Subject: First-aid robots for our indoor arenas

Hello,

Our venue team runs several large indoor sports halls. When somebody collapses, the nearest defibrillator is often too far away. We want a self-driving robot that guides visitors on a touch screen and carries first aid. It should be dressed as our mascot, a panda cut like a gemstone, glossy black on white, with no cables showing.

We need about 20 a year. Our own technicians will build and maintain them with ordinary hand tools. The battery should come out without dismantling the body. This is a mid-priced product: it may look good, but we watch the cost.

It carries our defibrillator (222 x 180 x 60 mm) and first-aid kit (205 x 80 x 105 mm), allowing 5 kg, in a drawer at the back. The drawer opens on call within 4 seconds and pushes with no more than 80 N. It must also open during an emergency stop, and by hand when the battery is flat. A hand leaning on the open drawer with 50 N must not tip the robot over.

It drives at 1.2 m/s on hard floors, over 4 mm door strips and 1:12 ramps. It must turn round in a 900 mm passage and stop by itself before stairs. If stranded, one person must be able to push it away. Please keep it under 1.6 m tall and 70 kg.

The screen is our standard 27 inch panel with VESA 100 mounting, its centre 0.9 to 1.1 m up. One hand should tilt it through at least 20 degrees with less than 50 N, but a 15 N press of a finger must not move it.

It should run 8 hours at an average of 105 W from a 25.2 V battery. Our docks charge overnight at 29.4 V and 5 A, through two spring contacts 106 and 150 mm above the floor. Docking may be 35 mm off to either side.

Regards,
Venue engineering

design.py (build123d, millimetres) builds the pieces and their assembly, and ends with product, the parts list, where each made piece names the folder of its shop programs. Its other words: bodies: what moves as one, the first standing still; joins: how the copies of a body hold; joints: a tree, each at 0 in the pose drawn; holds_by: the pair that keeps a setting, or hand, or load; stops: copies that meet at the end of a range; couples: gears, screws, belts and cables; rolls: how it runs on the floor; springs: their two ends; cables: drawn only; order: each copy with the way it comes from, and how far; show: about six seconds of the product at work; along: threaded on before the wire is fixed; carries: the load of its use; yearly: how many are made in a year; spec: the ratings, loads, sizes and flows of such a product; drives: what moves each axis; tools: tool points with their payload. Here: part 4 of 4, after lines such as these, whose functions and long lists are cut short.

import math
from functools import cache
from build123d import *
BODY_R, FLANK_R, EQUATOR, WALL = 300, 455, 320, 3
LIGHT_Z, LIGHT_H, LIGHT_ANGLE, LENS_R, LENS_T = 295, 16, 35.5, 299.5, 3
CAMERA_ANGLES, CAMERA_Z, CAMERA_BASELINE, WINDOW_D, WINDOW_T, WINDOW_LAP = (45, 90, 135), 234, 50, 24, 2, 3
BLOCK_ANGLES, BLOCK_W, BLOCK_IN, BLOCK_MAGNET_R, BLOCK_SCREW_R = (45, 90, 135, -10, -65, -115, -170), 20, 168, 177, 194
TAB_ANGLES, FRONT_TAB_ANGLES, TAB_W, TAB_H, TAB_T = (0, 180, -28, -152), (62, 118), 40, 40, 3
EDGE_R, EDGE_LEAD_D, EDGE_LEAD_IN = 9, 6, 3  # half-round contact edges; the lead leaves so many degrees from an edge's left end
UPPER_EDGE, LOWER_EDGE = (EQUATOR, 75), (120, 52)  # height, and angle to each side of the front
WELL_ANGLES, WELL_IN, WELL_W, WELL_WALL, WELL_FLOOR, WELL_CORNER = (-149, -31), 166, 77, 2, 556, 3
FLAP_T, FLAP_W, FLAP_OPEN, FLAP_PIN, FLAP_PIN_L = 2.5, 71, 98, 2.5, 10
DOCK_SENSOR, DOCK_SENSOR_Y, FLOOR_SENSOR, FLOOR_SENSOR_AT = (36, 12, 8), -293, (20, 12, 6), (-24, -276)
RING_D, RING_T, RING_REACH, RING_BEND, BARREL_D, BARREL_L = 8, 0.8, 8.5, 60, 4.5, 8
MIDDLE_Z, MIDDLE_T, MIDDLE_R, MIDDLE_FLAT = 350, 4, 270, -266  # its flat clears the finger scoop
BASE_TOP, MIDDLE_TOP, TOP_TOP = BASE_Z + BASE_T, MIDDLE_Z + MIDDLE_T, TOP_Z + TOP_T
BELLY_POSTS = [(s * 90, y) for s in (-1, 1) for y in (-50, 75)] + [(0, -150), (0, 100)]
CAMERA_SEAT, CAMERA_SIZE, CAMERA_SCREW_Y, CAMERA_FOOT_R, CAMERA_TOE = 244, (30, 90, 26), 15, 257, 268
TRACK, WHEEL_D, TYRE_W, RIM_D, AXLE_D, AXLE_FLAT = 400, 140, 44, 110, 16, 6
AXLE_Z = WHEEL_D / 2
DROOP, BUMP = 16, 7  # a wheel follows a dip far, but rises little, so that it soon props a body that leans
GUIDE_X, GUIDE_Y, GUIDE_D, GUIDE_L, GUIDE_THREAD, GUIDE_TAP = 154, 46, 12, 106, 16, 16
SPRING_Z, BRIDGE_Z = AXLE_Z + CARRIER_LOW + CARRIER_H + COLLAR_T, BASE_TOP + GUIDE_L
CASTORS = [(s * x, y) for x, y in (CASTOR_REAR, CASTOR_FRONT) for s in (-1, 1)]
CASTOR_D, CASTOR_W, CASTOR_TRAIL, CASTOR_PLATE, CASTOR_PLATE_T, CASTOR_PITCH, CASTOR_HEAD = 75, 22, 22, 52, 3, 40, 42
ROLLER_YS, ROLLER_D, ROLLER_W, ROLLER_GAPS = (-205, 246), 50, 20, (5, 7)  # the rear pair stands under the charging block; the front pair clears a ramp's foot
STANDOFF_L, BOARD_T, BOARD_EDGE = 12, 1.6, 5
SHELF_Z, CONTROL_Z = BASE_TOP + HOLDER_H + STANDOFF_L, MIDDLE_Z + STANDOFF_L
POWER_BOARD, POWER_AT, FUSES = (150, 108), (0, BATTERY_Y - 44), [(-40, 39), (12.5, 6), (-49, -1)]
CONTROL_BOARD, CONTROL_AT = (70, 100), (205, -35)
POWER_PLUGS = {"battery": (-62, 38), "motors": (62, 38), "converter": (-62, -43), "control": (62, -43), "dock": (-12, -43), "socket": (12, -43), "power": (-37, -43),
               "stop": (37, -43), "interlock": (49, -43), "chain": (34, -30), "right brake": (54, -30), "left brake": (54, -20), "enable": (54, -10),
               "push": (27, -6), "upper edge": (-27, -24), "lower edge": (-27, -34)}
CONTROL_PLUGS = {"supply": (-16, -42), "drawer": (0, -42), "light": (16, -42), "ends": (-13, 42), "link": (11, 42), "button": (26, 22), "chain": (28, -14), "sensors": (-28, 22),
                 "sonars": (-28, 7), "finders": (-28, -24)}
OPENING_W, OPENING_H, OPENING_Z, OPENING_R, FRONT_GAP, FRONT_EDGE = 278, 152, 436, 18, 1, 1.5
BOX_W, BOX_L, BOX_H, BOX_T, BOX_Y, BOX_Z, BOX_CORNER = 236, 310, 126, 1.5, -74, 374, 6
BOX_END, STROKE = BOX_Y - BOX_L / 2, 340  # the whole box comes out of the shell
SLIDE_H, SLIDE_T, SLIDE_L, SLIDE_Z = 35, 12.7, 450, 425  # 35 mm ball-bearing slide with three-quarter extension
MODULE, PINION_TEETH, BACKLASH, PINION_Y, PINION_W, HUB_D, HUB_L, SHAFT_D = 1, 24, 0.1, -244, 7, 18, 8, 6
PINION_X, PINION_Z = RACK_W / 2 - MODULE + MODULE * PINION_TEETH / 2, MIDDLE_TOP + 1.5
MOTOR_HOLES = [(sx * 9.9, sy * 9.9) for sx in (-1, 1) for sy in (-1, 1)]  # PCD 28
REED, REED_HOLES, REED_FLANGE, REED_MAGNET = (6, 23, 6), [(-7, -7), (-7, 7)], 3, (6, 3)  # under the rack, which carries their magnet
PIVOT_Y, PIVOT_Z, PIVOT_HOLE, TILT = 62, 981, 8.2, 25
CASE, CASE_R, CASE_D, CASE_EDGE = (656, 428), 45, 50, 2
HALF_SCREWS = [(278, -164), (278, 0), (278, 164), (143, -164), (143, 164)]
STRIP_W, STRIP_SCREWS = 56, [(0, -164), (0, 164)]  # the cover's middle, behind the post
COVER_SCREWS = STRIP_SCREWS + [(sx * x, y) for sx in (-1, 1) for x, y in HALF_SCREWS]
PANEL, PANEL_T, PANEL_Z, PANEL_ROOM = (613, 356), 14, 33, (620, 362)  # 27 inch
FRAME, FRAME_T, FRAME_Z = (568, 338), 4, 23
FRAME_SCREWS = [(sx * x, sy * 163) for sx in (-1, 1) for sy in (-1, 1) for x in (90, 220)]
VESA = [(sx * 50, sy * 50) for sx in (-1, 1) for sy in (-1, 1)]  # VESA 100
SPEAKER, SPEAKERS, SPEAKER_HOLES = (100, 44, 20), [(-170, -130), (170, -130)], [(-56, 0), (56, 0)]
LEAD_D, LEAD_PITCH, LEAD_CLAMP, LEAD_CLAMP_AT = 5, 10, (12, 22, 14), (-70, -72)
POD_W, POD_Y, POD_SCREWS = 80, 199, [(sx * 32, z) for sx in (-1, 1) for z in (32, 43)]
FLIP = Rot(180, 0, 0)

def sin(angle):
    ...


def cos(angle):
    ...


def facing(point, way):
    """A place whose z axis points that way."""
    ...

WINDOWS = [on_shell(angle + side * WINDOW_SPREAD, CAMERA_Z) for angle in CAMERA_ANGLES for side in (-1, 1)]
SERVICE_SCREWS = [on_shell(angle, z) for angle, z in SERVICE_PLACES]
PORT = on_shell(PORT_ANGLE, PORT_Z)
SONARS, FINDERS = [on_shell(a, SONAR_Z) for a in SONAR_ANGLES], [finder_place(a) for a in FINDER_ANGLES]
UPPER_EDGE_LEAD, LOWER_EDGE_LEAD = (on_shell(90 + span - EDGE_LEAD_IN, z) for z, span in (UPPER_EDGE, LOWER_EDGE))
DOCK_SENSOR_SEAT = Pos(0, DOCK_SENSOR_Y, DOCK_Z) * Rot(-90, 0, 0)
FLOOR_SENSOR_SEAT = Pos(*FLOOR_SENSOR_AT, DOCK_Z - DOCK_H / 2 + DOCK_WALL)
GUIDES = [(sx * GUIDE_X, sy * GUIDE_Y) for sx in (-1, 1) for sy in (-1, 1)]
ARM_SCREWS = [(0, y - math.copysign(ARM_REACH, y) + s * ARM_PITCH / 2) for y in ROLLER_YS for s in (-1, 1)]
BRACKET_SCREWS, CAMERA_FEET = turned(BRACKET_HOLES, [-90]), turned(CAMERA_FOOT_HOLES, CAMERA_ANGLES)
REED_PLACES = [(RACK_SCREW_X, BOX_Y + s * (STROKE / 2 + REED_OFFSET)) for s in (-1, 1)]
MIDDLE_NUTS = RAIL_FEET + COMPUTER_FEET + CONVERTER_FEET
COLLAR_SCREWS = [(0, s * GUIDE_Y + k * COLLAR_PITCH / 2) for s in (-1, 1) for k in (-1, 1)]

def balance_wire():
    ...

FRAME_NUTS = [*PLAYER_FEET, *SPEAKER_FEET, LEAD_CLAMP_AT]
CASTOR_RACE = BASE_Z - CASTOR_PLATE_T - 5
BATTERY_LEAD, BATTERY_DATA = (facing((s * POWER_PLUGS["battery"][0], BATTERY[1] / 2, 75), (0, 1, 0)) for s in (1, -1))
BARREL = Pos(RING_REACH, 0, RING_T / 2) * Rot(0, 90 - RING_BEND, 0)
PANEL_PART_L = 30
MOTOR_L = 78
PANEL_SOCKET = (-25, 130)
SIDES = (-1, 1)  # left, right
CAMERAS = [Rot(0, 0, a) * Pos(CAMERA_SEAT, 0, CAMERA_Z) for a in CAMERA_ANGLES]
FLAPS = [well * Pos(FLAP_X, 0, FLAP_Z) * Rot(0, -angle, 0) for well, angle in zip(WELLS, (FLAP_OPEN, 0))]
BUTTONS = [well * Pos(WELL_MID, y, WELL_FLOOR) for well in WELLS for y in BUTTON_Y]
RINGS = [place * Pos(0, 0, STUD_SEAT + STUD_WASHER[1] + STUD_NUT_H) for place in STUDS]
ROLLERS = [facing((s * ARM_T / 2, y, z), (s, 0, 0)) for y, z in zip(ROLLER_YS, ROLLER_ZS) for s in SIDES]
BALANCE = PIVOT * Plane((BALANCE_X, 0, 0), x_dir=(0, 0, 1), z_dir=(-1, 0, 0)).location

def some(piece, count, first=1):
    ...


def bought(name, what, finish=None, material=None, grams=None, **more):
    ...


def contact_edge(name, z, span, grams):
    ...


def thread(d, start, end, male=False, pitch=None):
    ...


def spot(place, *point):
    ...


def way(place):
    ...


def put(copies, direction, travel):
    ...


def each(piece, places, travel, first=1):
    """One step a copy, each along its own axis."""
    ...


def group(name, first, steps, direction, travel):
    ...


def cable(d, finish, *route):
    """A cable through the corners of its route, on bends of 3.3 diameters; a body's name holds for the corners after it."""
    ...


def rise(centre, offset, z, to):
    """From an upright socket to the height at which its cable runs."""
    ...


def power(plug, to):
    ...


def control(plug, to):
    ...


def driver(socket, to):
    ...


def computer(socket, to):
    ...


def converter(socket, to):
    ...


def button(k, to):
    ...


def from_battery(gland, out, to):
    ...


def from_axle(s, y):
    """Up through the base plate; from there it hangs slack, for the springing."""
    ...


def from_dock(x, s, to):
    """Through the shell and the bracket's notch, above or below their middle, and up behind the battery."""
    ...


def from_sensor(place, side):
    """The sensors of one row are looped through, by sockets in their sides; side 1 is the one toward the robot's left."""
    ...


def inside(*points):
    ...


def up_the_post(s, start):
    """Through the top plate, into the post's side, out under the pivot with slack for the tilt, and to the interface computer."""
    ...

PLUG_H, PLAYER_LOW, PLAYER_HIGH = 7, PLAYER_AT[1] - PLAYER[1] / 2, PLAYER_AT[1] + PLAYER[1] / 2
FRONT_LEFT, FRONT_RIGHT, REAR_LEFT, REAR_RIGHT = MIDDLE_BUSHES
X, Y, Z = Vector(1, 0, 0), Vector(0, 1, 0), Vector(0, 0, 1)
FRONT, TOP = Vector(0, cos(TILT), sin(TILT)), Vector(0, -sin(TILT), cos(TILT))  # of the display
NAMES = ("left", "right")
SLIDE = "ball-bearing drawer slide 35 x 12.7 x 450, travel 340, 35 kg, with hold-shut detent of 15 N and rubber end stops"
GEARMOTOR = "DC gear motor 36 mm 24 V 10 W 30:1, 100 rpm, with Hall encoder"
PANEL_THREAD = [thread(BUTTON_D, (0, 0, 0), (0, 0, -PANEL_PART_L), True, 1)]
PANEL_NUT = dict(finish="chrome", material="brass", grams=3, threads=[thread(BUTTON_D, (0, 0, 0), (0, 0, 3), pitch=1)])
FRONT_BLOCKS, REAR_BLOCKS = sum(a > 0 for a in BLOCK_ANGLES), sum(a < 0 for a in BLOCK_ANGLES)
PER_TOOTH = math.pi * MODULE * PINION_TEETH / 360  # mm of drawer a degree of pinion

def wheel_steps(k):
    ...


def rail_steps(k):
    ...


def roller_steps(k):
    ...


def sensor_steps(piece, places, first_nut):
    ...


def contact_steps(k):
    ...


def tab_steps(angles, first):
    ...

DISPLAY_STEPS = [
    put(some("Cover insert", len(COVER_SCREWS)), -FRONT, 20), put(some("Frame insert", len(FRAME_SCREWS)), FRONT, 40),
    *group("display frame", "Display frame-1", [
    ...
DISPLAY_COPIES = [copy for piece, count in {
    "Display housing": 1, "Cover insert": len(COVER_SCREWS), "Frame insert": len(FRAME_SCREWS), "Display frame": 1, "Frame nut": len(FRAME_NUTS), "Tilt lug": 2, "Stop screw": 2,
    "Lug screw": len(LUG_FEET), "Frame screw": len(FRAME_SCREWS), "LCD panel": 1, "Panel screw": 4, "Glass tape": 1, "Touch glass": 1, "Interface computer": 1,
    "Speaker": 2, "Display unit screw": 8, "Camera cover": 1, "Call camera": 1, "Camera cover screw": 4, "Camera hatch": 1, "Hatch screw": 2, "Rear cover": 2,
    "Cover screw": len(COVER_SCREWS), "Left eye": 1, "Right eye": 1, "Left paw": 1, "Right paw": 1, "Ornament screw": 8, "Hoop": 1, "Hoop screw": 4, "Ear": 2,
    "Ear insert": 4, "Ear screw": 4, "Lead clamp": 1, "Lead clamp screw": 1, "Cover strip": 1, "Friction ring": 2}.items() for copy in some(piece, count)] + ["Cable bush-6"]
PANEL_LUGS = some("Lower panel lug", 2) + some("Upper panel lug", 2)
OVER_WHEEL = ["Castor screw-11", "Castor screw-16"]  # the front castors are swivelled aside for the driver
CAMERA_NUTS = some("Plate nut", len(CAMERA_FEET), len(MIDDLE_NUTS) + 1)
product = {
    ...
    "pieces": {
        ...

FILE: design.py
        **bought("Stereo camera", "stereo depth camera USB 5 V 2 W", "black paint", "aluminium", 90,
                 threads=[thread(3, (0, s * CAMERA_SCREW_Y, 0), (7, s * CAMERA_SCREW_Y, 0)) for s in SIDES]),
        **bought("Dock sensor", "infrared dock beacon receiver and range finder, I2C, 5 V 0.2 W", "black plastic", "ABS", 6),
        **bought("Floor sensor", "infrared floor range finder, I2C, 5 V 0.1 W", "black plastic", "ABS", 3),
        **bought("Sonar", "ultrasonic range sensor M16, 0.1 to 3 m, I2C, 5 V 0.1 W", "black plastic", "PA6", 14, threads=PANEL_THREAD),
        **bought("Drop sensor", "time-of-flight range sensor M16, 0.1 to 2.5 m, I2C, 5 V 0.4 W", "black plastic", "PA6", 14, threads=PANEL_THREAD),
        **contact_edge("Upper contact edge", *UPPER_EDGE, 85), **contact_edge("Lower contact edge", *LOWER_EDGE, 50),
        **bought("Light strip", "red LED strip 24 V 4 W in a PVC sleeve", "#ff3355 plastic", "PVC", 18),
        **bought("Charge socket", "panel charging socket 16 mm 30 V 7 A, with a break contact that the plug opens", "dark grey plastic", "zinc", 14, threads=PANEL_THREAD),
        **bought("Brake release switch", "recessed latching push switch 16 mm, three changeover contacts, 24 V 3 A", "dark grey plastic", "PA6", 14, threads=PANEL_THREAD),
        **bought("Stop button", "latching lit emergency stop switch 16 mm, normally closed, 24 V 3 A", "#ff2a4a plastic", "PA6", 16, threads=PANEL_THREAD),
        **bought("Power button", "recessed latching push switch 16 mm 24 V 3 A", "dark grey plastic", "PA6", 12, threads=PANEL_THREAD),
        **bought("Drawer button", "momentary push switch 16 mm 24 V 3 A", "dark grey plastic", "PA6", 12, threads=PANEL_THREAD),
        **bought("Port nut", "panel nut M16 x 1", **PANEL_NUT), **bought("Button nut", "panel nut M16 x 1", **PANEL_NUT), **bought("Sensor nut", "panel nut M16 x 1", **PANEL_NUT),
        **bought("Flap catch", "miniature grab catch, 5 N", "black plastic", "PA6", 1), **bought("Flap striker", "striker for a miniature grab catch", "black plastic", "PA6", 0.3),
        **bought("Slide outer", SLIDE, "zinc steel", "steel", 240), **bought("Slide inner", SLIDE, "zinc steel", "steel", 170),
        **bought("Drawer motor", GEARMOTOR, "steel", "steel", 290, threads=[thread(3, (x, y, 0), (x, y, -6)) for x, y in MOTOR_HOLES]),
        **bought("Drawer motor shaft", GEARMOTOR, "steel", "steel", 12),
        **bought("Reed switch", "flange reed switch 24 V 0.5 A", "black plastic", "PA6", 5),
        **bought("Defibrillator", "automated external defibrillator 222 x 180 x 60", "#e8b80c plastic", "ABS", 1600, prop=True),
        **bought("First-aid kit", "first-aid kit", "#c0281e plastic", "PP", 900, prop=True),
        **bought("LCD panel", "27 inch LCD panel 12 V 25 W, VESA 100", "#10141c plastic", "steel", 2900, threads=[thread(4, (x, y, FRAME_Z + FRAME_T), (x, y, FRAME_Z + FRAME_T + 9)) for x, y in VESA]),
        **bought("Touch glass", "capacitive touch glass 27 inch, 2 mm, toughened", "clear", "glass", 1200),
        **bought("Interface computer", "interface computer 12 V 10 W with panel driver, amplifier and radios", "dark grey paint", "aluminium", 260),
        **bought("Speaker", "boxed loudspeaker 4 ohm 5 W", "black plastic", "ABS", 70),
        **bought("Call camera", "camera module USB 5 V 1 W with infrared thermometer and microphones", "black plastic", "ABS", 12),
    },

    "bodies": {
        "frame": ["Base plate-1"],
        **{f"{side} carrier": [f"Axle carrier-{k + 1}", f"Hub stator-{k + 1}", f"Axle cap-{k + 1}", *some("Guide bush", 2, 2 * k + 1), *some("Bush screw", 4, 4 * k + 1), *some("Axle screw", 4, 4 * k + 1)] for k, side in enumerate(NAMES)},
        **{f"{side} wheel": [f"Hub rotor-{k + 1}", f"Tyre-{k + 1}"] for k, side in enumerate(NAMES)},
        **{f"castor {k}": [f"Castor fork-{k}"] for k in range(1, 5)},
        **{f"castor wheel {k}": [f"Castor wheel-{k}"] for k in range(1, 5)},
        **{f"roller {k}": [f"Roller-{k}"] for k in range(1, 5)},
        **{f"{side} flap": [f"Flap-{k + 1}", f"Flap striker-{k + 1}", *some("Flap pin", 2, 2 * k + 1)] for k, side in enumerate(NAMES)},
        "drawer": ["Drawer box-1", "Drawer front-1", "Rack-1", "Drawer magnet-1", "Drawer liner-1", "Foam nest-1", "Defibrillator-1", "First-aid kit-1",
                   *some("Slide inner", 2), *some("Slide nut", 6, 7), *some("Box screw", 6), *some("Rack screw", 3), *some("Front screw", 4), *some("Front washer", 4)],
        "pinion": ["Drawer motor shaft-1", "Pinion-1", "Pinion screw-1"],
        "display": DISPLAY_COPIES,
    },
    "joins": [
        # Standoffs and sheet nuts are clinched
        *([copy, "Battery holder-1", "press"] for copy in some("Standoff", 8)),
        *([copy, "Middle plate-1", "press"] for copy in some("Standoff", 4, 9) + some("Plate nut", len(MIDDLE_NUTS))),
        *([copy, f"Camera bracket-{k // 2 + 1}", "press"] for k, copy in enumerate(CAMERA_NUTS)),
        *([copy, "Display frame-1", "press"] for copy in some("Frame nut", len(FRAME_NUTS))),
        *([f"Slide nut-{k}", sheet, "press"] for k, sheet in enumerate(["Slide rail-1"] * 3 + ["Slide rail-2"] * 3 + ["Drawer box-1"] * 6, 1)),
        # Cable bushes snap in, by barbs that are not drawn
        *([f"Cable bush-{k}", sheet, "press"] for k, sheet in enumerate(["Middle plate-1"] * 4 + ["Top plate-1", "Cover strip-1"], 1)),
        *([copy, "Post-1", "press"] for copy in some("Post bush", 2)),
        # Inserts are knurled, and melted in
        ["Tail insert-1", "Tail-1", "press"], *([f"Ear insert-{k + 1}", f"Ear-{k // 2 + 1}", "press"] for k in range(4)),
        *([f"Lug insert-{k}", lug, "press"] for k, lug in enumerate(PANEL_LUGS, 1)), *([copy, "Charging block-1", "press"] for copy in some("Dock insert", 2)),
        *([copy, "Display housing-1", "press"] for copy in some("Cover insert", len(COVER_SCREWS)) + some("Frame insert", len(FRAME_SCREWS))),
        ["Rivet nut-1", "Post-1", "crimp"],  # it is drawn without the bulge that its setting raises
        ["Holder lining-1", "Battery holder-1", "glue"], ["Battery pad-1", "Battery keeper-1", "glue"], *([copy, "Base plate-1", "glue"] for copy in some("Stop washer", 4)),
        ["Drawer magnet-1", "Rack-1", "press"], ["Drawer liner-1", "Drawer box-1", "glue"], ["Foam nest-1", "Drawer liner-1", "glue"],
        ["Defibrillator-1", "Drawer liner-1", "rests"], ["First-aid kit-1", "Drawer liner-1", "rests"],
        *([copy, "Lower shell-1", "glue"] for copy in ["Light lens-1", *some("Seam tab", len(TAB_ANGLES)), *PANEL_LUGS]),
        *([copy, "Front shell-1", "glue"] for copy in some("Seam tab", len(FRONT_TAB_ANGLES), len(TAB_ANGLES) + 1)),
        *([copy, "Service panel-1", "glue"] for copy in some("Camera window", len(WINDOWS)) + some("Sensor seat", len(FINDERS))),
        ["Upper contact edge-1", "Front shell-1", "glue"], ["Lower contact edge-1", "Service panel-1", "glue"],
        ["Light strip-1", "Light lens-1", "glue"], *([f"Contact stud-{k}", f"Contact-{k}", "weld"] for k in (1, 2)),
        *(join for k, a in enumerate(BLOCK_ANGLES, 1) for join in (
            [f"Rim block-{k}", "Front shell-1" if a > 0 else "Rear shell-1", "glue"], [f"Block magnet-{k}", f"Rim block-{k}", "glue"],
            [f"Deck magnet-{k}", "Front deck-1" if a > 0 else "Rear deck-1", "glue"], [f"Deck magnet-{k}", f"Block magnet-{k}", "magnet"])),
        *([f"Flap pin-{k + 1}", f"Flap-{k // 2 + 1}", "glue"] for k in range(4)),
        *(join for k in (1, 2) for join in ([f"Flap catch-{k}", f"Switch well-{k}", "glue"], [f"Flap striker-{k}", f"Flap-{k}", "glue"])),
        *([copy, "Post-1", "weld"] for copy in ["Post flange-1", "Winder lug-1", *some("Gusset", 2), *some("Cheek", 2)]),  # TIG fillets
        *([copy, "Post flange-1", "weld"] for copy in some("Gusset", 2)),
        *([f"Friction ring-{k}", f"Tilt lug-{k}", "glue"] for k in (1, 2)),
        ["Dock sensor-1", "Charging block-1", "glue"], ["Floor sensor-1", "Charging block-1", "glue"],
        ["Glass tape-1", "Display housing-1", "glue"], ["Touch glass-1", "Glass tape-1", "glue"], ["Call camera-1", "Camera cover-1", "glue"],
    ],
    "joints": [
        *({"name": f"{side} springing", "type": "slide", "on": "frame", "moves": f"{side} carrier", "at": [s * GUIDE_X, 0, AXLE_Z], "axis": [0, 0, 1],
           "range": [-DROOP, BUMP], "holds_by": "load"} for s, side in zip(SIDES, NAMES)),
        *({"name": f"{side} wheel", "type": "hinge", "on": f"{side} carrier", "moves": f"{side} wheel", "at": [s * TRACK / 2, 0, AXLE_Z], "axis": [1, 0, 0]} for s, side in zip(SIDES, NAMES)),
        *({"name": f"castor {k}", "type": "hinge", "on": "frame", "moves": f"castor {k}", "at": [x, y, CASTOR_RACE], "axis": [0, 0, 1]} for k, (x, y) in enumerate(CASTORS, 1)),
        *({"name": f"castor wheel {k}", "type": "hinge", "on": f"castor {k}", "moves": f"castor wheel {k}", "at": [x, y + CASTOR_TRAIL, CASTOR_D / 2], "axis": [1, 0, 0]}
          for k, (x, y) in enumerate(CASTORS, 1)),
        *({"name": f"roller {k}", "type": "hinge", "on": "frame", "moves": f"roller {k}", "at": list(spot(place, 0, 0, ROLLER_W / 2)), "axis": [1, 0, 0]} for k, place in enumerate(ROLLERS, 1)),
        {"name": "drawer", "type": "slide", "on": "frame", "moves": "drawer", "at": [0, BOX_Y, SLIDE_Z], "axis": [0, -1, 0], "range": [0, STROKE]},
        {"name": "pinion", "type": "hinge", "on": "frame", "moves": "pinion", "at": [PINION_X, PINION_Y, PINION_Z], "axis": [0, 0, 1]},
        {"name": "tilt", "type": "hinge", "on": "frame", "moves": "display", "at": [0, PIVOT_Y, PIVOT_Z], "axis": [1, 0, 0], "range": [-TILT, 0], "holds_by": ["Friction ring-1", "Cheek-1"]},
        *({"name": f"{side} flap", "type": "hinge", "on": "frame", "moves": f"{side} flap", "at": list(place.position), "axis": [sin(a), -cos(a), 0], "range": travel, "holds_by": "hand"}
          for side, place, a, travel in zip(NAMES, FLAPS, WELL_ANGLES, ([-FLAP_OPEN, 0], [0, FLAP_OPEN]))),
    ],
    "stops": [
        *({"joint": f"{side} springing", "at": at, "between": pair} for k, side in enumerate(NAMES)
          for at, pair in ((-DROOP, [f"Guide bush-{2 * k + 1}", f"Stop washer-{2 * k + 1}"]), (BUMP, [f"Axle carrier-{k + 1}", f"Buffer-{k + 1}"]))),
        *({"joint": "drawer", "at": at, "between": ["Slide inner-1", "Slide outer-1"]} for at in (0, STROKE)),
        *({"joint": "tilt", "at": at, "between": ["Stop screw-1", "Cheek-1"]} for at in (-TILT, 0)),
        *({"joint": f"{side} flap", "at": at, "between": [f"Flap-{k + 1}", f"Switch well-{k + 1}"]} for k, side in enumerate(NAMES) for at in (0, SIDES[k] * FLAP_OPEN)),
    ],
    "couples": [{"follows": "pinion", "drive": "drawer", "ratio": 1 / PER_TOOTH, "between": ["Pinion-1", "Rack-1"]}],
    "springs": [
        *({"copy": f"Wheel spring-{k + 1}", "from": ["frame", [x, y, BRIDGE_Z]], "to": [f"{NAMES[k // 2]} carrier", [x, y, SPRING_Z]]} for k, (x, y) in enumerate(GUIDES)),
        {"copy": "Balance spring-1", "from": ["frame", list(spot(BALANCE, *balance_wire() @ 0))], "to": ["display", list(spot(BALANCE, *balance_wire() @ 1))]},
    ],
    "rolls": {"along": [0, 1, 0], "wheels": [*([f"{side} wheel", f"Tyre-{k + 1}"] for k, side in enumerate(NAMES)), *([f"castor wheel {k}", f"Castor wheel-{k}"] for k in range(1, 5))]},
    "drives": [
        *({"joint": f"{side} wheel", "by": [f"Hub stator-{k + 1}", f"Hub rotor-{k + 1}"], "rated": 4.5, "peak": 12, "speed": 982, "brake": True} for k, side in enumerate(NAMES)),  # 1.2 m/s, on ramps of 0.8 m/s2
        {"joint": "drawer", "by": ["Drawer motor-1", "Drawer motor shaft-1"], "rated": 37, "peak": 70, "speed": 125},  # 0.45 N m at 100 rpm on a pitch radius of 12; the current limit sets the peak
    ],
    "tools": [{"on": "Drawer box-1", "at": [0, BOX_Y, OPENING_Z], "payload_kg": 5}],
    "carries": [{"on": ["Drawer box-1"], "newtons": 50}],
    # Rails:
    #   25.2 V, 30 A: battery -> power board (F1, main relay K1, held by the power button through F4).
    #   25.2 V, 24 A peak: K1 -> stop relay K2 -> motor controller, whose capacitors are charged through R2 before K2 closes.
    #   25.2 V, 2 A, the stop chain: power button -> both contact edges -> stop button -> the drawer's H-bridge, and on through the charge socket's break contact
    #     and the brake release switch to the coil of K2, both wheel brakes and the motor controller's enable input. These return through a MOSFET of the control
    #     board, which arms them only on a new command, and only if the motors' rail fell at the last stop, and lets go when a sonar or a drop sensor calls.
    #     The stop button, a touch, a charger's plug or any loss of power drops the brakes: 71 N, 1.3 m/s2, 0.6 m.
    #   25.2 V, 0.6 A, for pushing: the brake release switch breaks the chain and puts both brakes across the battery, through F4 alone. It needs neither power
    #     button, stop button nor computer. The robot shuts down with a tenth of its charge left, six hours for the brakes; a hand charger feeds them too.
    #   25.2 V, 0.8 A: while it is held, the drawer button feeds the drawer's H-bridge past the stop chain, so that the defibrillator comes out during a stop.
    #   25.2 V, 5 A: K1 -> F2 -> converter and the control board's logic and light; these stay on during a stop.
    #   29.4 V, 5 A: dock contacts and charge socket -> a diode each, so that they are dead to the touch -> F3 -> battery. The control board measures both.
    #   12 V, 10 A: converter -> navigation computer, and up the post to the interface computer.
    #   5 V, 1 A: regulator on the control board; the cameras take theirs from USB.
    # Loads and inputs:
    #   Hub motors, with Hall sensors and encoders: motor controller. Their brakes: power board. Both leads come out of the hollow axle.
    #   Drawer motor: H-bridge on the control board. Light strip: MOSFET on the control board.
    #   Reed switches (drawer shut, drawer out; the motor's encoder counts the last 10), drawer button, sonars, drop sensors, dock sensor and floor sensor:
    #     inputs of the control board. The robot reverses only to dock, at 0.2 m/s. Contact edges, stop button and brake release switch: power board.
    #   Motor controller, the battery's gauge looped through it, and control board (RS485), stereo cameras (USB): navigation computer.
    #   Panel with its touch glass, speakers, call camera: interface computer, linked by Ethernet through the post.
    "cables": [
        cable(7, "red rubber", *from_battery(BATTERY_LEAD, 36, 285), *power("battery", 285)[::-1]),
        cable(3, "blue rubber", *from_battery(BATTERY_DATA, 24, 284), *driver("battery", 284)[::-1]),
        cable(3, "yellow rubber", *power("enable", 284), *driver("enable", 284)[::-1]),
        cable(7, "red rubber", *power("motors", 295), *driver("supply", 295)[::-1]),
        *(cable(6, "black rubber", *from_axle(s, 0), (s * 108, 40, 190), (s * 108, 40, 300), *driver(s, 300)[::-1]) for s in SIDES),
        *(cable(3, "yellow rubber", *from_axle(s, -5), (s * 100, -50, 190), *rise((s * 100, -86), (0, 0), 215, 266), *power(f"{side} brake", 266)[::-1]) for s, side in zip(SIDES, NAMES)),
        cable(4, "red rubber", *power("converter", 280), *rise(REAR_LEFT, (0, 7), 280, 420), *converter("in", 420)[::-1]),
        cable(4, "red rubber", *power("control", 275), *rise(REAR_RIGHT, (0, 8), 275, 395), *control("supply", 395)[::-1]),
        cable(4, "yellow rubber", *power("chain", 302), *rise(REAR_RIGHT, (-7, 7), 302, 425), *control("chain", 425)[::-1]),
        cable(3, "yellow rubber", *button(0, 490), *rise(REAR_LEFT, (-6, -4), 440, 300), (20, -145, 300), *power("stop", 300)[::-1]),
        cable(3, "white rubber", spot(PORT, 0, 0, -PANEL_PART_L), spot(PORT, 0, 0, -85), (100, -150, 256), *power("power", 256)[::-1]),
        *(cable(3, colour, spot(ring * BARREL, 0, 0, BARREL_L), *from_dock(0, s, 268 + s * 3),
                *rise(POWER_AT, (POWER_PLUGS["dock"][0] + s * 2.5, POWER_PLUGS["dock"][1]), 268 + s * 3, SHELF_Z + BOARD_T + PLUG_H)) for s, ring, colour in zip(SIDES, RINGS, ("black rubber", "red rubber"))),
        *(cable(2.5, "black rubber", *start, *from_dock(-6, s, 285 - s * 2), *rise(REAR_RIGHT, (-8 + s * 2, -1), 285 - s * 2, 436 + s * 2),
                *rise(CONTROL_AT, (CONTROL_PLUGS["sensors"][0], CONTROL_PLUGS["sensors"][1] + s * 2), 436 + s * 2, CONTROL_Z + BOARD_T + PLUG_H))
          for s, start in zip(SIDES, ([spot(FLOOR_SENSOR_SEAT, 0, 0, FLOOR_SENSOR[2] + out) for out in (0, 12)], [spot(DOCK_SENSOR_SEAT, -8, 0, DOCK_SENSOR[2] + out) for out in (0, 6)]))),
        cable(4, "red rubber", *button(2, 480), *rise(REAR_RIGHT, (-5, -8), 450, 324), *power("socket", 324)[::-1]),
        cable(3, "yellow rubber", *rise(spot(BUTTONS[2], 5, 0, 0), (0, 0), WELL_FLOOR - PANEL_PART_L, 490), *rise(REAR_RIGHT, (2, -9), 460, 312), *power("interlock", 312)[::-1]),
        cable(4, "black rubber", *control("drawer", 405), *rise(REAR_RIGHT, (5, 4), 405, 250), *rise((PINION_X, PINION_Y), (0, 0), 250, MIDDLE_Z - MOTOR_L)),
        *(cable(2, colour, *rise(CONTROL_AT, (CONTROL_PLUGS["light"][0] + s * 1.25, CONTROL_PLUGS["light"][1]), CONTROL_Z + BOARD_T + PLUG_H, 395), *rise(REAR_RIGHT, (9 + s * 1.25, -3), 395, LIGHT_Z + s * 3),
                *(spot(Rot(0, 0, LIGHT_ANGLE - 92), r, 0, LIGHT_Z + s * 3) for r in (LENS_R - 30, LENS_R - LENS_T - 3))) for s, colour in zip(SIDES, ("red rubber", "black rubber"))),
        cable(3, "white rubber", *button(3, 497), *control("button", 497)[::-1]),
        cable(4, "yellow rubber", *button(1, 480), *rise(REAR_LEFT, (5, -5), 440, 314), *power("push", 314)[::-1]),
        cable(3, "yellow rubber", spot(UPPER_EDGE_LEAD, 0, 0, 0), spot(UPPER_EDGE_LEAD, 0, 0, -40), (-200, -60, 332), *power("upper edge", 332)[::-1]),
        cable(3, "yellow rubber", spot(LOWER_EDGE_LEAD, 0, 0, 0), spot(LOWER_EDGE_LEAD, 0, 0, -50), (-130, 110, 290), (-130, -118, 290), *power("lower edge", 290)[::-1]),
        cable(3, "black rubber", *control("sonars", 412), (245, -28, 412), (245, 90, 412), *from_sensor(SONARS[0], -1)[::-1]),
        cable(3, "black rubber", *control("finders", 402), (252, -59, 402), (252, 70, 402), *rise(FRONT_RIGHT, (0, -7), 402, 200), *from_sensor(FINDERS[0], -1)[::-1]),
        *(cable(3, "black rubber", *from_sensor(a, 1), *from_sensor(b, -1)[::-1]) for row in (SONARS, FINDERS) for a, b in zip(row, row[1:])),
        *(cable(2.5, "black rubber", *((x, v, MIDDLE_TOP + 3) for v in (y - s * REED[1] / 2, y - s * 38)), *((70 - s * 3, v, MIDDLE_TOP + 3) for v in (y - s * 38, 95 + s * 2)),
                (70 - s * 3, 95 + s * 2, 484), (192 + s * 2, 95 + s * 2, 484), *rise(CONTROL_AT, (CONTROL_PLUGS["ends"][0] + s * 2, CONTROL_PLUGS["ends"][1]), 484, CONTROL_Z + BOARD_T + PLUG_H))
          for s, (x, y) in zip(SIDES, REED_PLACES)),
        cable(4, "blue rubber", *control("link", 454), (205, 104, 454), *computer("control", 454)[::-1]),
        cable(4, "blue rubber", *driver("link", 325), (-140, 119, 325), *rise(FRONT_LEFT, (0, -6), 325, 462), (-172, 156, 462), *computer("driver", 462)[::-1]),
        *(cable(4, "black rubber", *rise(spot(place, 15, -side * 32, 0), (0, 0), CAMERA_Z + CAMERA_SIZE[2] / 2, 310 + up), *rise(hole, (shift, 6), 310 + up, 454 + up),
                (side * 150, 185, 454 + up), *computer(k, 454 + up)[::-1])
          for k, (place, hole, shift, side, up) in enumerate(zip(CAMERAS, (FRONT_RIGHT, FRONT_RIGHT, FRONT_LEFT), (5, -5, 0), (1, 1, -1), (0, 10, 0)))),
        cable(4, "red rubber", *converter("computer", 453), (-210, 96, 453), *computer("supply", 453)[::-1]),
        cable(LEAD_D, "red rubber", *converter("display", 474), (-190, 118, 474), *up_the_post(-1, 474)),
        cable(LEAD_D, "blue rubber", *computer("display", 440), *up_the_post(1, 490)),
        cable(3, "black rubber", "display", *inside((-135, PLAYER_HIGH), (-135, PANEL_SOCKET[1]), PANEL_SOCKET, (*PANEL_SOCKET, PANEL_Z - 4))),
        cable(3, "black rubber", "display", *inside((-115, PLAYER_HIGH), (-115, 116), (0, 116), (0, 142, 29.5), (0, 188, 29.5), (0, POD_Y, 38))),
        cable(2.5, "black rubber", "display", *inside((-205, PLAYER_LOW), (-205, SPEAKERS[0][1] + SPEAKER[1] / 2))),
        cable(2.5, "black rubber", "display", *inside((-190, PLAYER_LOW), (-190, -92), (SPEAKERS[1][0], -92), (SPEAKERS[1][0], SPEAKERS[1][1] + SPEAKER[1] / 2))),
    ],
    "order": [
        {"put": ["Base plate-1"]},
        *(put([f"Castor plate-{k}", f"Castor fork-{k}", f"Castor wheel-{k}"], -Z, 40) for k in range(1, 5)),
        put([copy for copy in some("Castor screw", 16) if copy not in OVER_WHEEL], -Z, 110), {"put": OVER_WHEEL, "path": [[0, 0, -11], [0, 70, 0]]},
        put("Roller shim-1", -Z, 40), *roller_steps(1), *roller_steps(2), put(some("Arm screw", len(ARM_SCREWS)), Z, 30), put(some("Belly post", len(BELLY_POSTS)), -Z, 40),
        put(some("Guide post", 4), Z, 30), put(some("Stop washer", 4), Z, 130), *wheel_steps(0), *wheel_steps(1), put(some("Guide bush", 4), Z, 120),
        put(some("Guide washer", 4), -Z, 30), put(some("Guide screw", 4), -Z, 110), put(some("Bush screw", len(COLLAR_SCREWS) * 2), Z, 60), put(some("Wheel spring", 4), Z, 80),
        *(step for k in (1, 2) for step in group(f"bridge {k}", f"Spring bridge-{k}", [put(f"Buffer-{k}", -Z, 20), put(f"Buffer screw-{k}", Z, 20)], Z, 70)),
        put(some("Guide nut", 4), Z, 30),
        *group("holder", "Battery holder-1", [put(some("Standoff", 8), -Z, 30), put("Holder lining-1", -Z, 130)], Z, 130), put(some("Holder screw", 4), Z, 130),
        put(["Power board-1", "Motor controller-1"], Z, 30), put(some("Board screw", 4) + some("Controller screw", 4), Z, 50),
        put("Dock bracket-1", Z, 160), put(some("Bracket screw", len(BRACKET_SCREWS)), Z, 160),
        put(some("Lower pillar", 4), Z, 160), put(some("Pillar screw", 4), -Z, 110),
        *group("middle plate", "Middle plate-1", [
            put(some("Plate nut", len(MIDDLE_NUTS)) + some("Standoff", 4, 9), -Z, 20), put(some("Cable bush", 4), Z, 20),
            put(["Drawer motor-1", "Drawer motor shaft-1"], -Z, 40), put(some("Motor screw", 4), Z, 30), put("Pinion-1", Z, 30), put("Pinion screw-1", X, 20),
            put("Pinion guard-1", Z, 30), put(some("Guard screw", 2), Z, 30), put(some("Reed switch", 2), Z, 20), put(some("Reed screw", 4), Z, 30),
            put(some("Upper pillar", 6), Z, 30), put(some("Pillar screw", 6, 9), -Z, 30)], Z, 120),
        put(some("Pillar screw", 4, 5), Z, 200),
        *(step for k, a in enumerate(CAMERA_ANGLES, 1) for step in group(f"camera {k}", f"Camera bracket-{k}", [
            put(CAMERA_NUTS[2 * k - 2:2 * k], -Z, 20), put(f"Stereo camera-{k}", (cos(a), sin(a), 0), 20), put(some("Camera screw", 2, 2 * k - 1), (-cos(a), -sin(a), 0), 20)], (cos(a), sin(a), 0), 60)),
        put(["Navigation computer-1", "Converter-1", "Control board-1"], Z, 200), put(some("Unit screw", 6 + len(CAMERA_FEET)) + some("Board screw", 4, 5), Z, 200),
        *rail_steps(0), *rail_steps(1), put(some("Rail screw", 6), Z, 200),
        *group("drawer", "Drawer box-1", [
            put(some("Slide nut", 3, 7), X, 20), put(some("Slide nut", 3, 10), -X, 20), *group("rack", "Rack-1", [put("Drawer magnet-1", -Z, 20)], -Z, 20), put(some("Rack screw", 3), Z, 140),
            put("Drawer front-1", -Y, 40), put(some("Front washer", 4), Y, 30), put(some("Front screw", 4), Y, 30)], Z, 200),
        put(some("Box screw", 3), -X, 30), put(some("Box screw", 3, 4), X, 30),
        put("Drawer liner-1", Z, 170), put("Foam nest-1", Z, 170), put(["Defibrillator-1", "First-aid kit-1"], Z, 170),
        *group("top plate", "Top plate-1", [
            put("Cable bush-5", Z, 20),
            *group("post", "Post flange-1", [put("Post-1", Z, 30), put("Gusset-1", -Y, 40), put("Gusset-2", Y, 40), put("Cheek-1", -X, 30), put("Cheek-2", X, 30),
                                             put("Winder lug-1", Y, 120), put("Post bush-1", X, 20), put("Post bush-2", Y, 120), put("Rivet nut-1", -Y, 20)], Z, 40),
            put(some("Flange bolt", 4), Z, 40), put(some("Flange nut", 4), -Z, 30)], Z, 60),
        put(some("Pillar screw", 6, 15), Z, 40),
        *group("lower shell", "Lower shell-1", [
            *(step for k, (lug, place) in enumerate(zip(PANEL_LUGS, SERVICE_SCREWS), 1) for step in group(f"panel lug {k}", lug, [put(f"Lug insert-{k}", way(place), 20)], way(place * FLIP), 30)),
            *tab_steps(TAB_ANGLES, 1), put("Light lens-1", -Y, 70), put("Light strip-1", Y, 40), put("Power button-1", way(PORT), 50), put("Port nut-1", way(PORT * FLIP), 40)], -Z, 360),
        put(some("Belly screw", len(BELLY_POSTS)), -Z, 40),
        *group("charging block", "Charging block-1", [
            put(some("Dock insert", 2), Y, 20), put("Dock sensor-1", Y, 70), {"put": ["Floor sensor-1"], "path": [[0, 0, 6], [0, 60, 0]]}, *contact_steps(1), *contact_steps(2)], -Y, 80),
        put(some("Dock screw", 2), Y, 30),
        put(some("Rim block", len(BLOCK_ANGLES)), Z, 60), put(some("Block screw", len(BLOCK_ANGLES)), Z, 70), put(some("Block magnet", len(BLOCK_ANGLES)), Z, 20),
        *group("left well", "Switch well-1", [put(["Stop button-1", "Brake release switch-1"], Z, 60), put(some("Button nut", 2), -Z, 40)], Z, 70),
        *group("right well", "Switch well-2", [put(["Charge socket-1", "Drawer button-1"], Z, 60), put(some("Button nut", 2, 3), -Z, 40)], Z, 70),
        put(some("Well screw", 4), Z, 70), put(some("Flap catch", 2), Z, 30),
        *group("front shell", "Front shell-1", [*tab_steps(FRONT_TAB_ANGLES, len(TAB_ANGLES) + 1), *sensor_steps("Sonar", SONARS, 1), put("Upper contact edge-1", Y, 250)], Y, 450),
        put("Rear shell-1", -Y, 450),
        *(step for k, place in enumerate(FLAPS) for step in group(f"{NAMES[k]} lid", f"Flap-{k + 1}", [put(f"Flap striker-{k + 1}", way(place * FLIP), 20)], Z, 30)),
        *each("Flap pin", [place * facing((0, 0, 0), (0, s, 0)) for place in FLAPS for s in SIDES], FLAP_PIN_L + 2),
        {"group": "rear deck", "steps": [{"put": ["Rear deck-1"]}, put(some("Deck magnet", REAR_BLOCKS, FRONT_BLOCKS + 1), -Z, 20)]},
        {"put": ["@rear deck"], "path": [[0, 0, 45], [0, -400, 0]]},
        {"group": "front deck", "steps": [{"put": ["Front deck-1"]}, put(some("Deck magnet", FRONT_BLOCKS), -Z, 20), put(some("Foot", 2), Z, 20), put(some("Foot screw", 4), -Z, 30)]},
        {"put": ["@front deck"], "path": [[0, 0, 20], [0, 300, 0]]}, put("Deck screw-1", -X, 20), put("Deck screw-2", X, 20),
        *group("tail", "Tail-1", [put("Tail insert-1", Y, 20), put("Tail stud-1", Y, 30)], -Y, 60),
        put("Post cap-1", Z, 30), put("Post cap screw-1", Y, 30),
        *group("balance", "Crush sleeve-1", [put("Balance spring-1", X, 70)], Y, 120),  # the spring is slack until the display hangs on its stop
        *group("display", "Display housing-1", DISPLAY_STEPS, FRONT, 200),
        put("Disc spring-1", -X, 20), put("Pivot bolt-1", -X, 120), put("Disc spring-2", X, 20), put("Pivot nut-1", X, 20), put("Stop screw-1", -X, 30), put("Stop screw-2", X, 30),
        put("Winding screw-1", Z, 200), put("Lead clamp-1", -FRONT, 50), put("Lead clamp screw-1", -FRONT, 50),
        *({"put": [f"Rear cover-{k}"], "path": [list(FRONT * -3), [-s * 320, 0, 0]]} for k, s in enumerate(SIDES, 1)), put(some("Cover screw", 2 * len(HALF_SCREWS), len(STRIP_SCREWS) + 1), -FRONT, 20),
        put("Battery-1", Y, 420), *group("keeper", "Battery keeper-1", [put("Battery pad-1", -Y, 20)], Y, 200), put(some("Keeper screw", 2), Z, 50),
        *group("service panel", "Service panel-1", [
            *each("Camera window", [place * FLIP for place in WINDOWS], 20), *each("Sensor seat", [place * FLIP for place in FINDERS], 20), *sensor_steps("Drop sensor", FINDERS, len(SONARS) + 1), put("Lower contact edge-1", Y, 150)], Y, 200),
        *each("Service screw", SERVICE_SCREWS, 20),
    ],
    "show": [
        {"light": True, "seconds": 0.3},
        {"move": {"roll": 100, **{f"castor {k}": 180 for k in range(1, 5)}}, "seconds": 0.6},
        {"move": {"roll": 500}, "seconds": 1.2},
        {"move": {"drawer": STROKE}, "seconds": 2.7},
        {"move": {"tilt": -20, "left flap": -FLAP_OPEN, "right flap": FLAP_OPEN}, "seconds": 1},
        {"move": {"drawer": 0, "tilt": 0, "left flap": 0, "right flap": 0}, "seconds": 2.7},
    ],
    "spec": {
        "grams": 55000,
        "size": [CASE[0], 2 * BODY_R + EDGE_R, 1415], "volts": 25.2, "watts": 105, "run_hours": 8,
        "mates": [["Display frame-1", "VESA 100"]],
    },
}
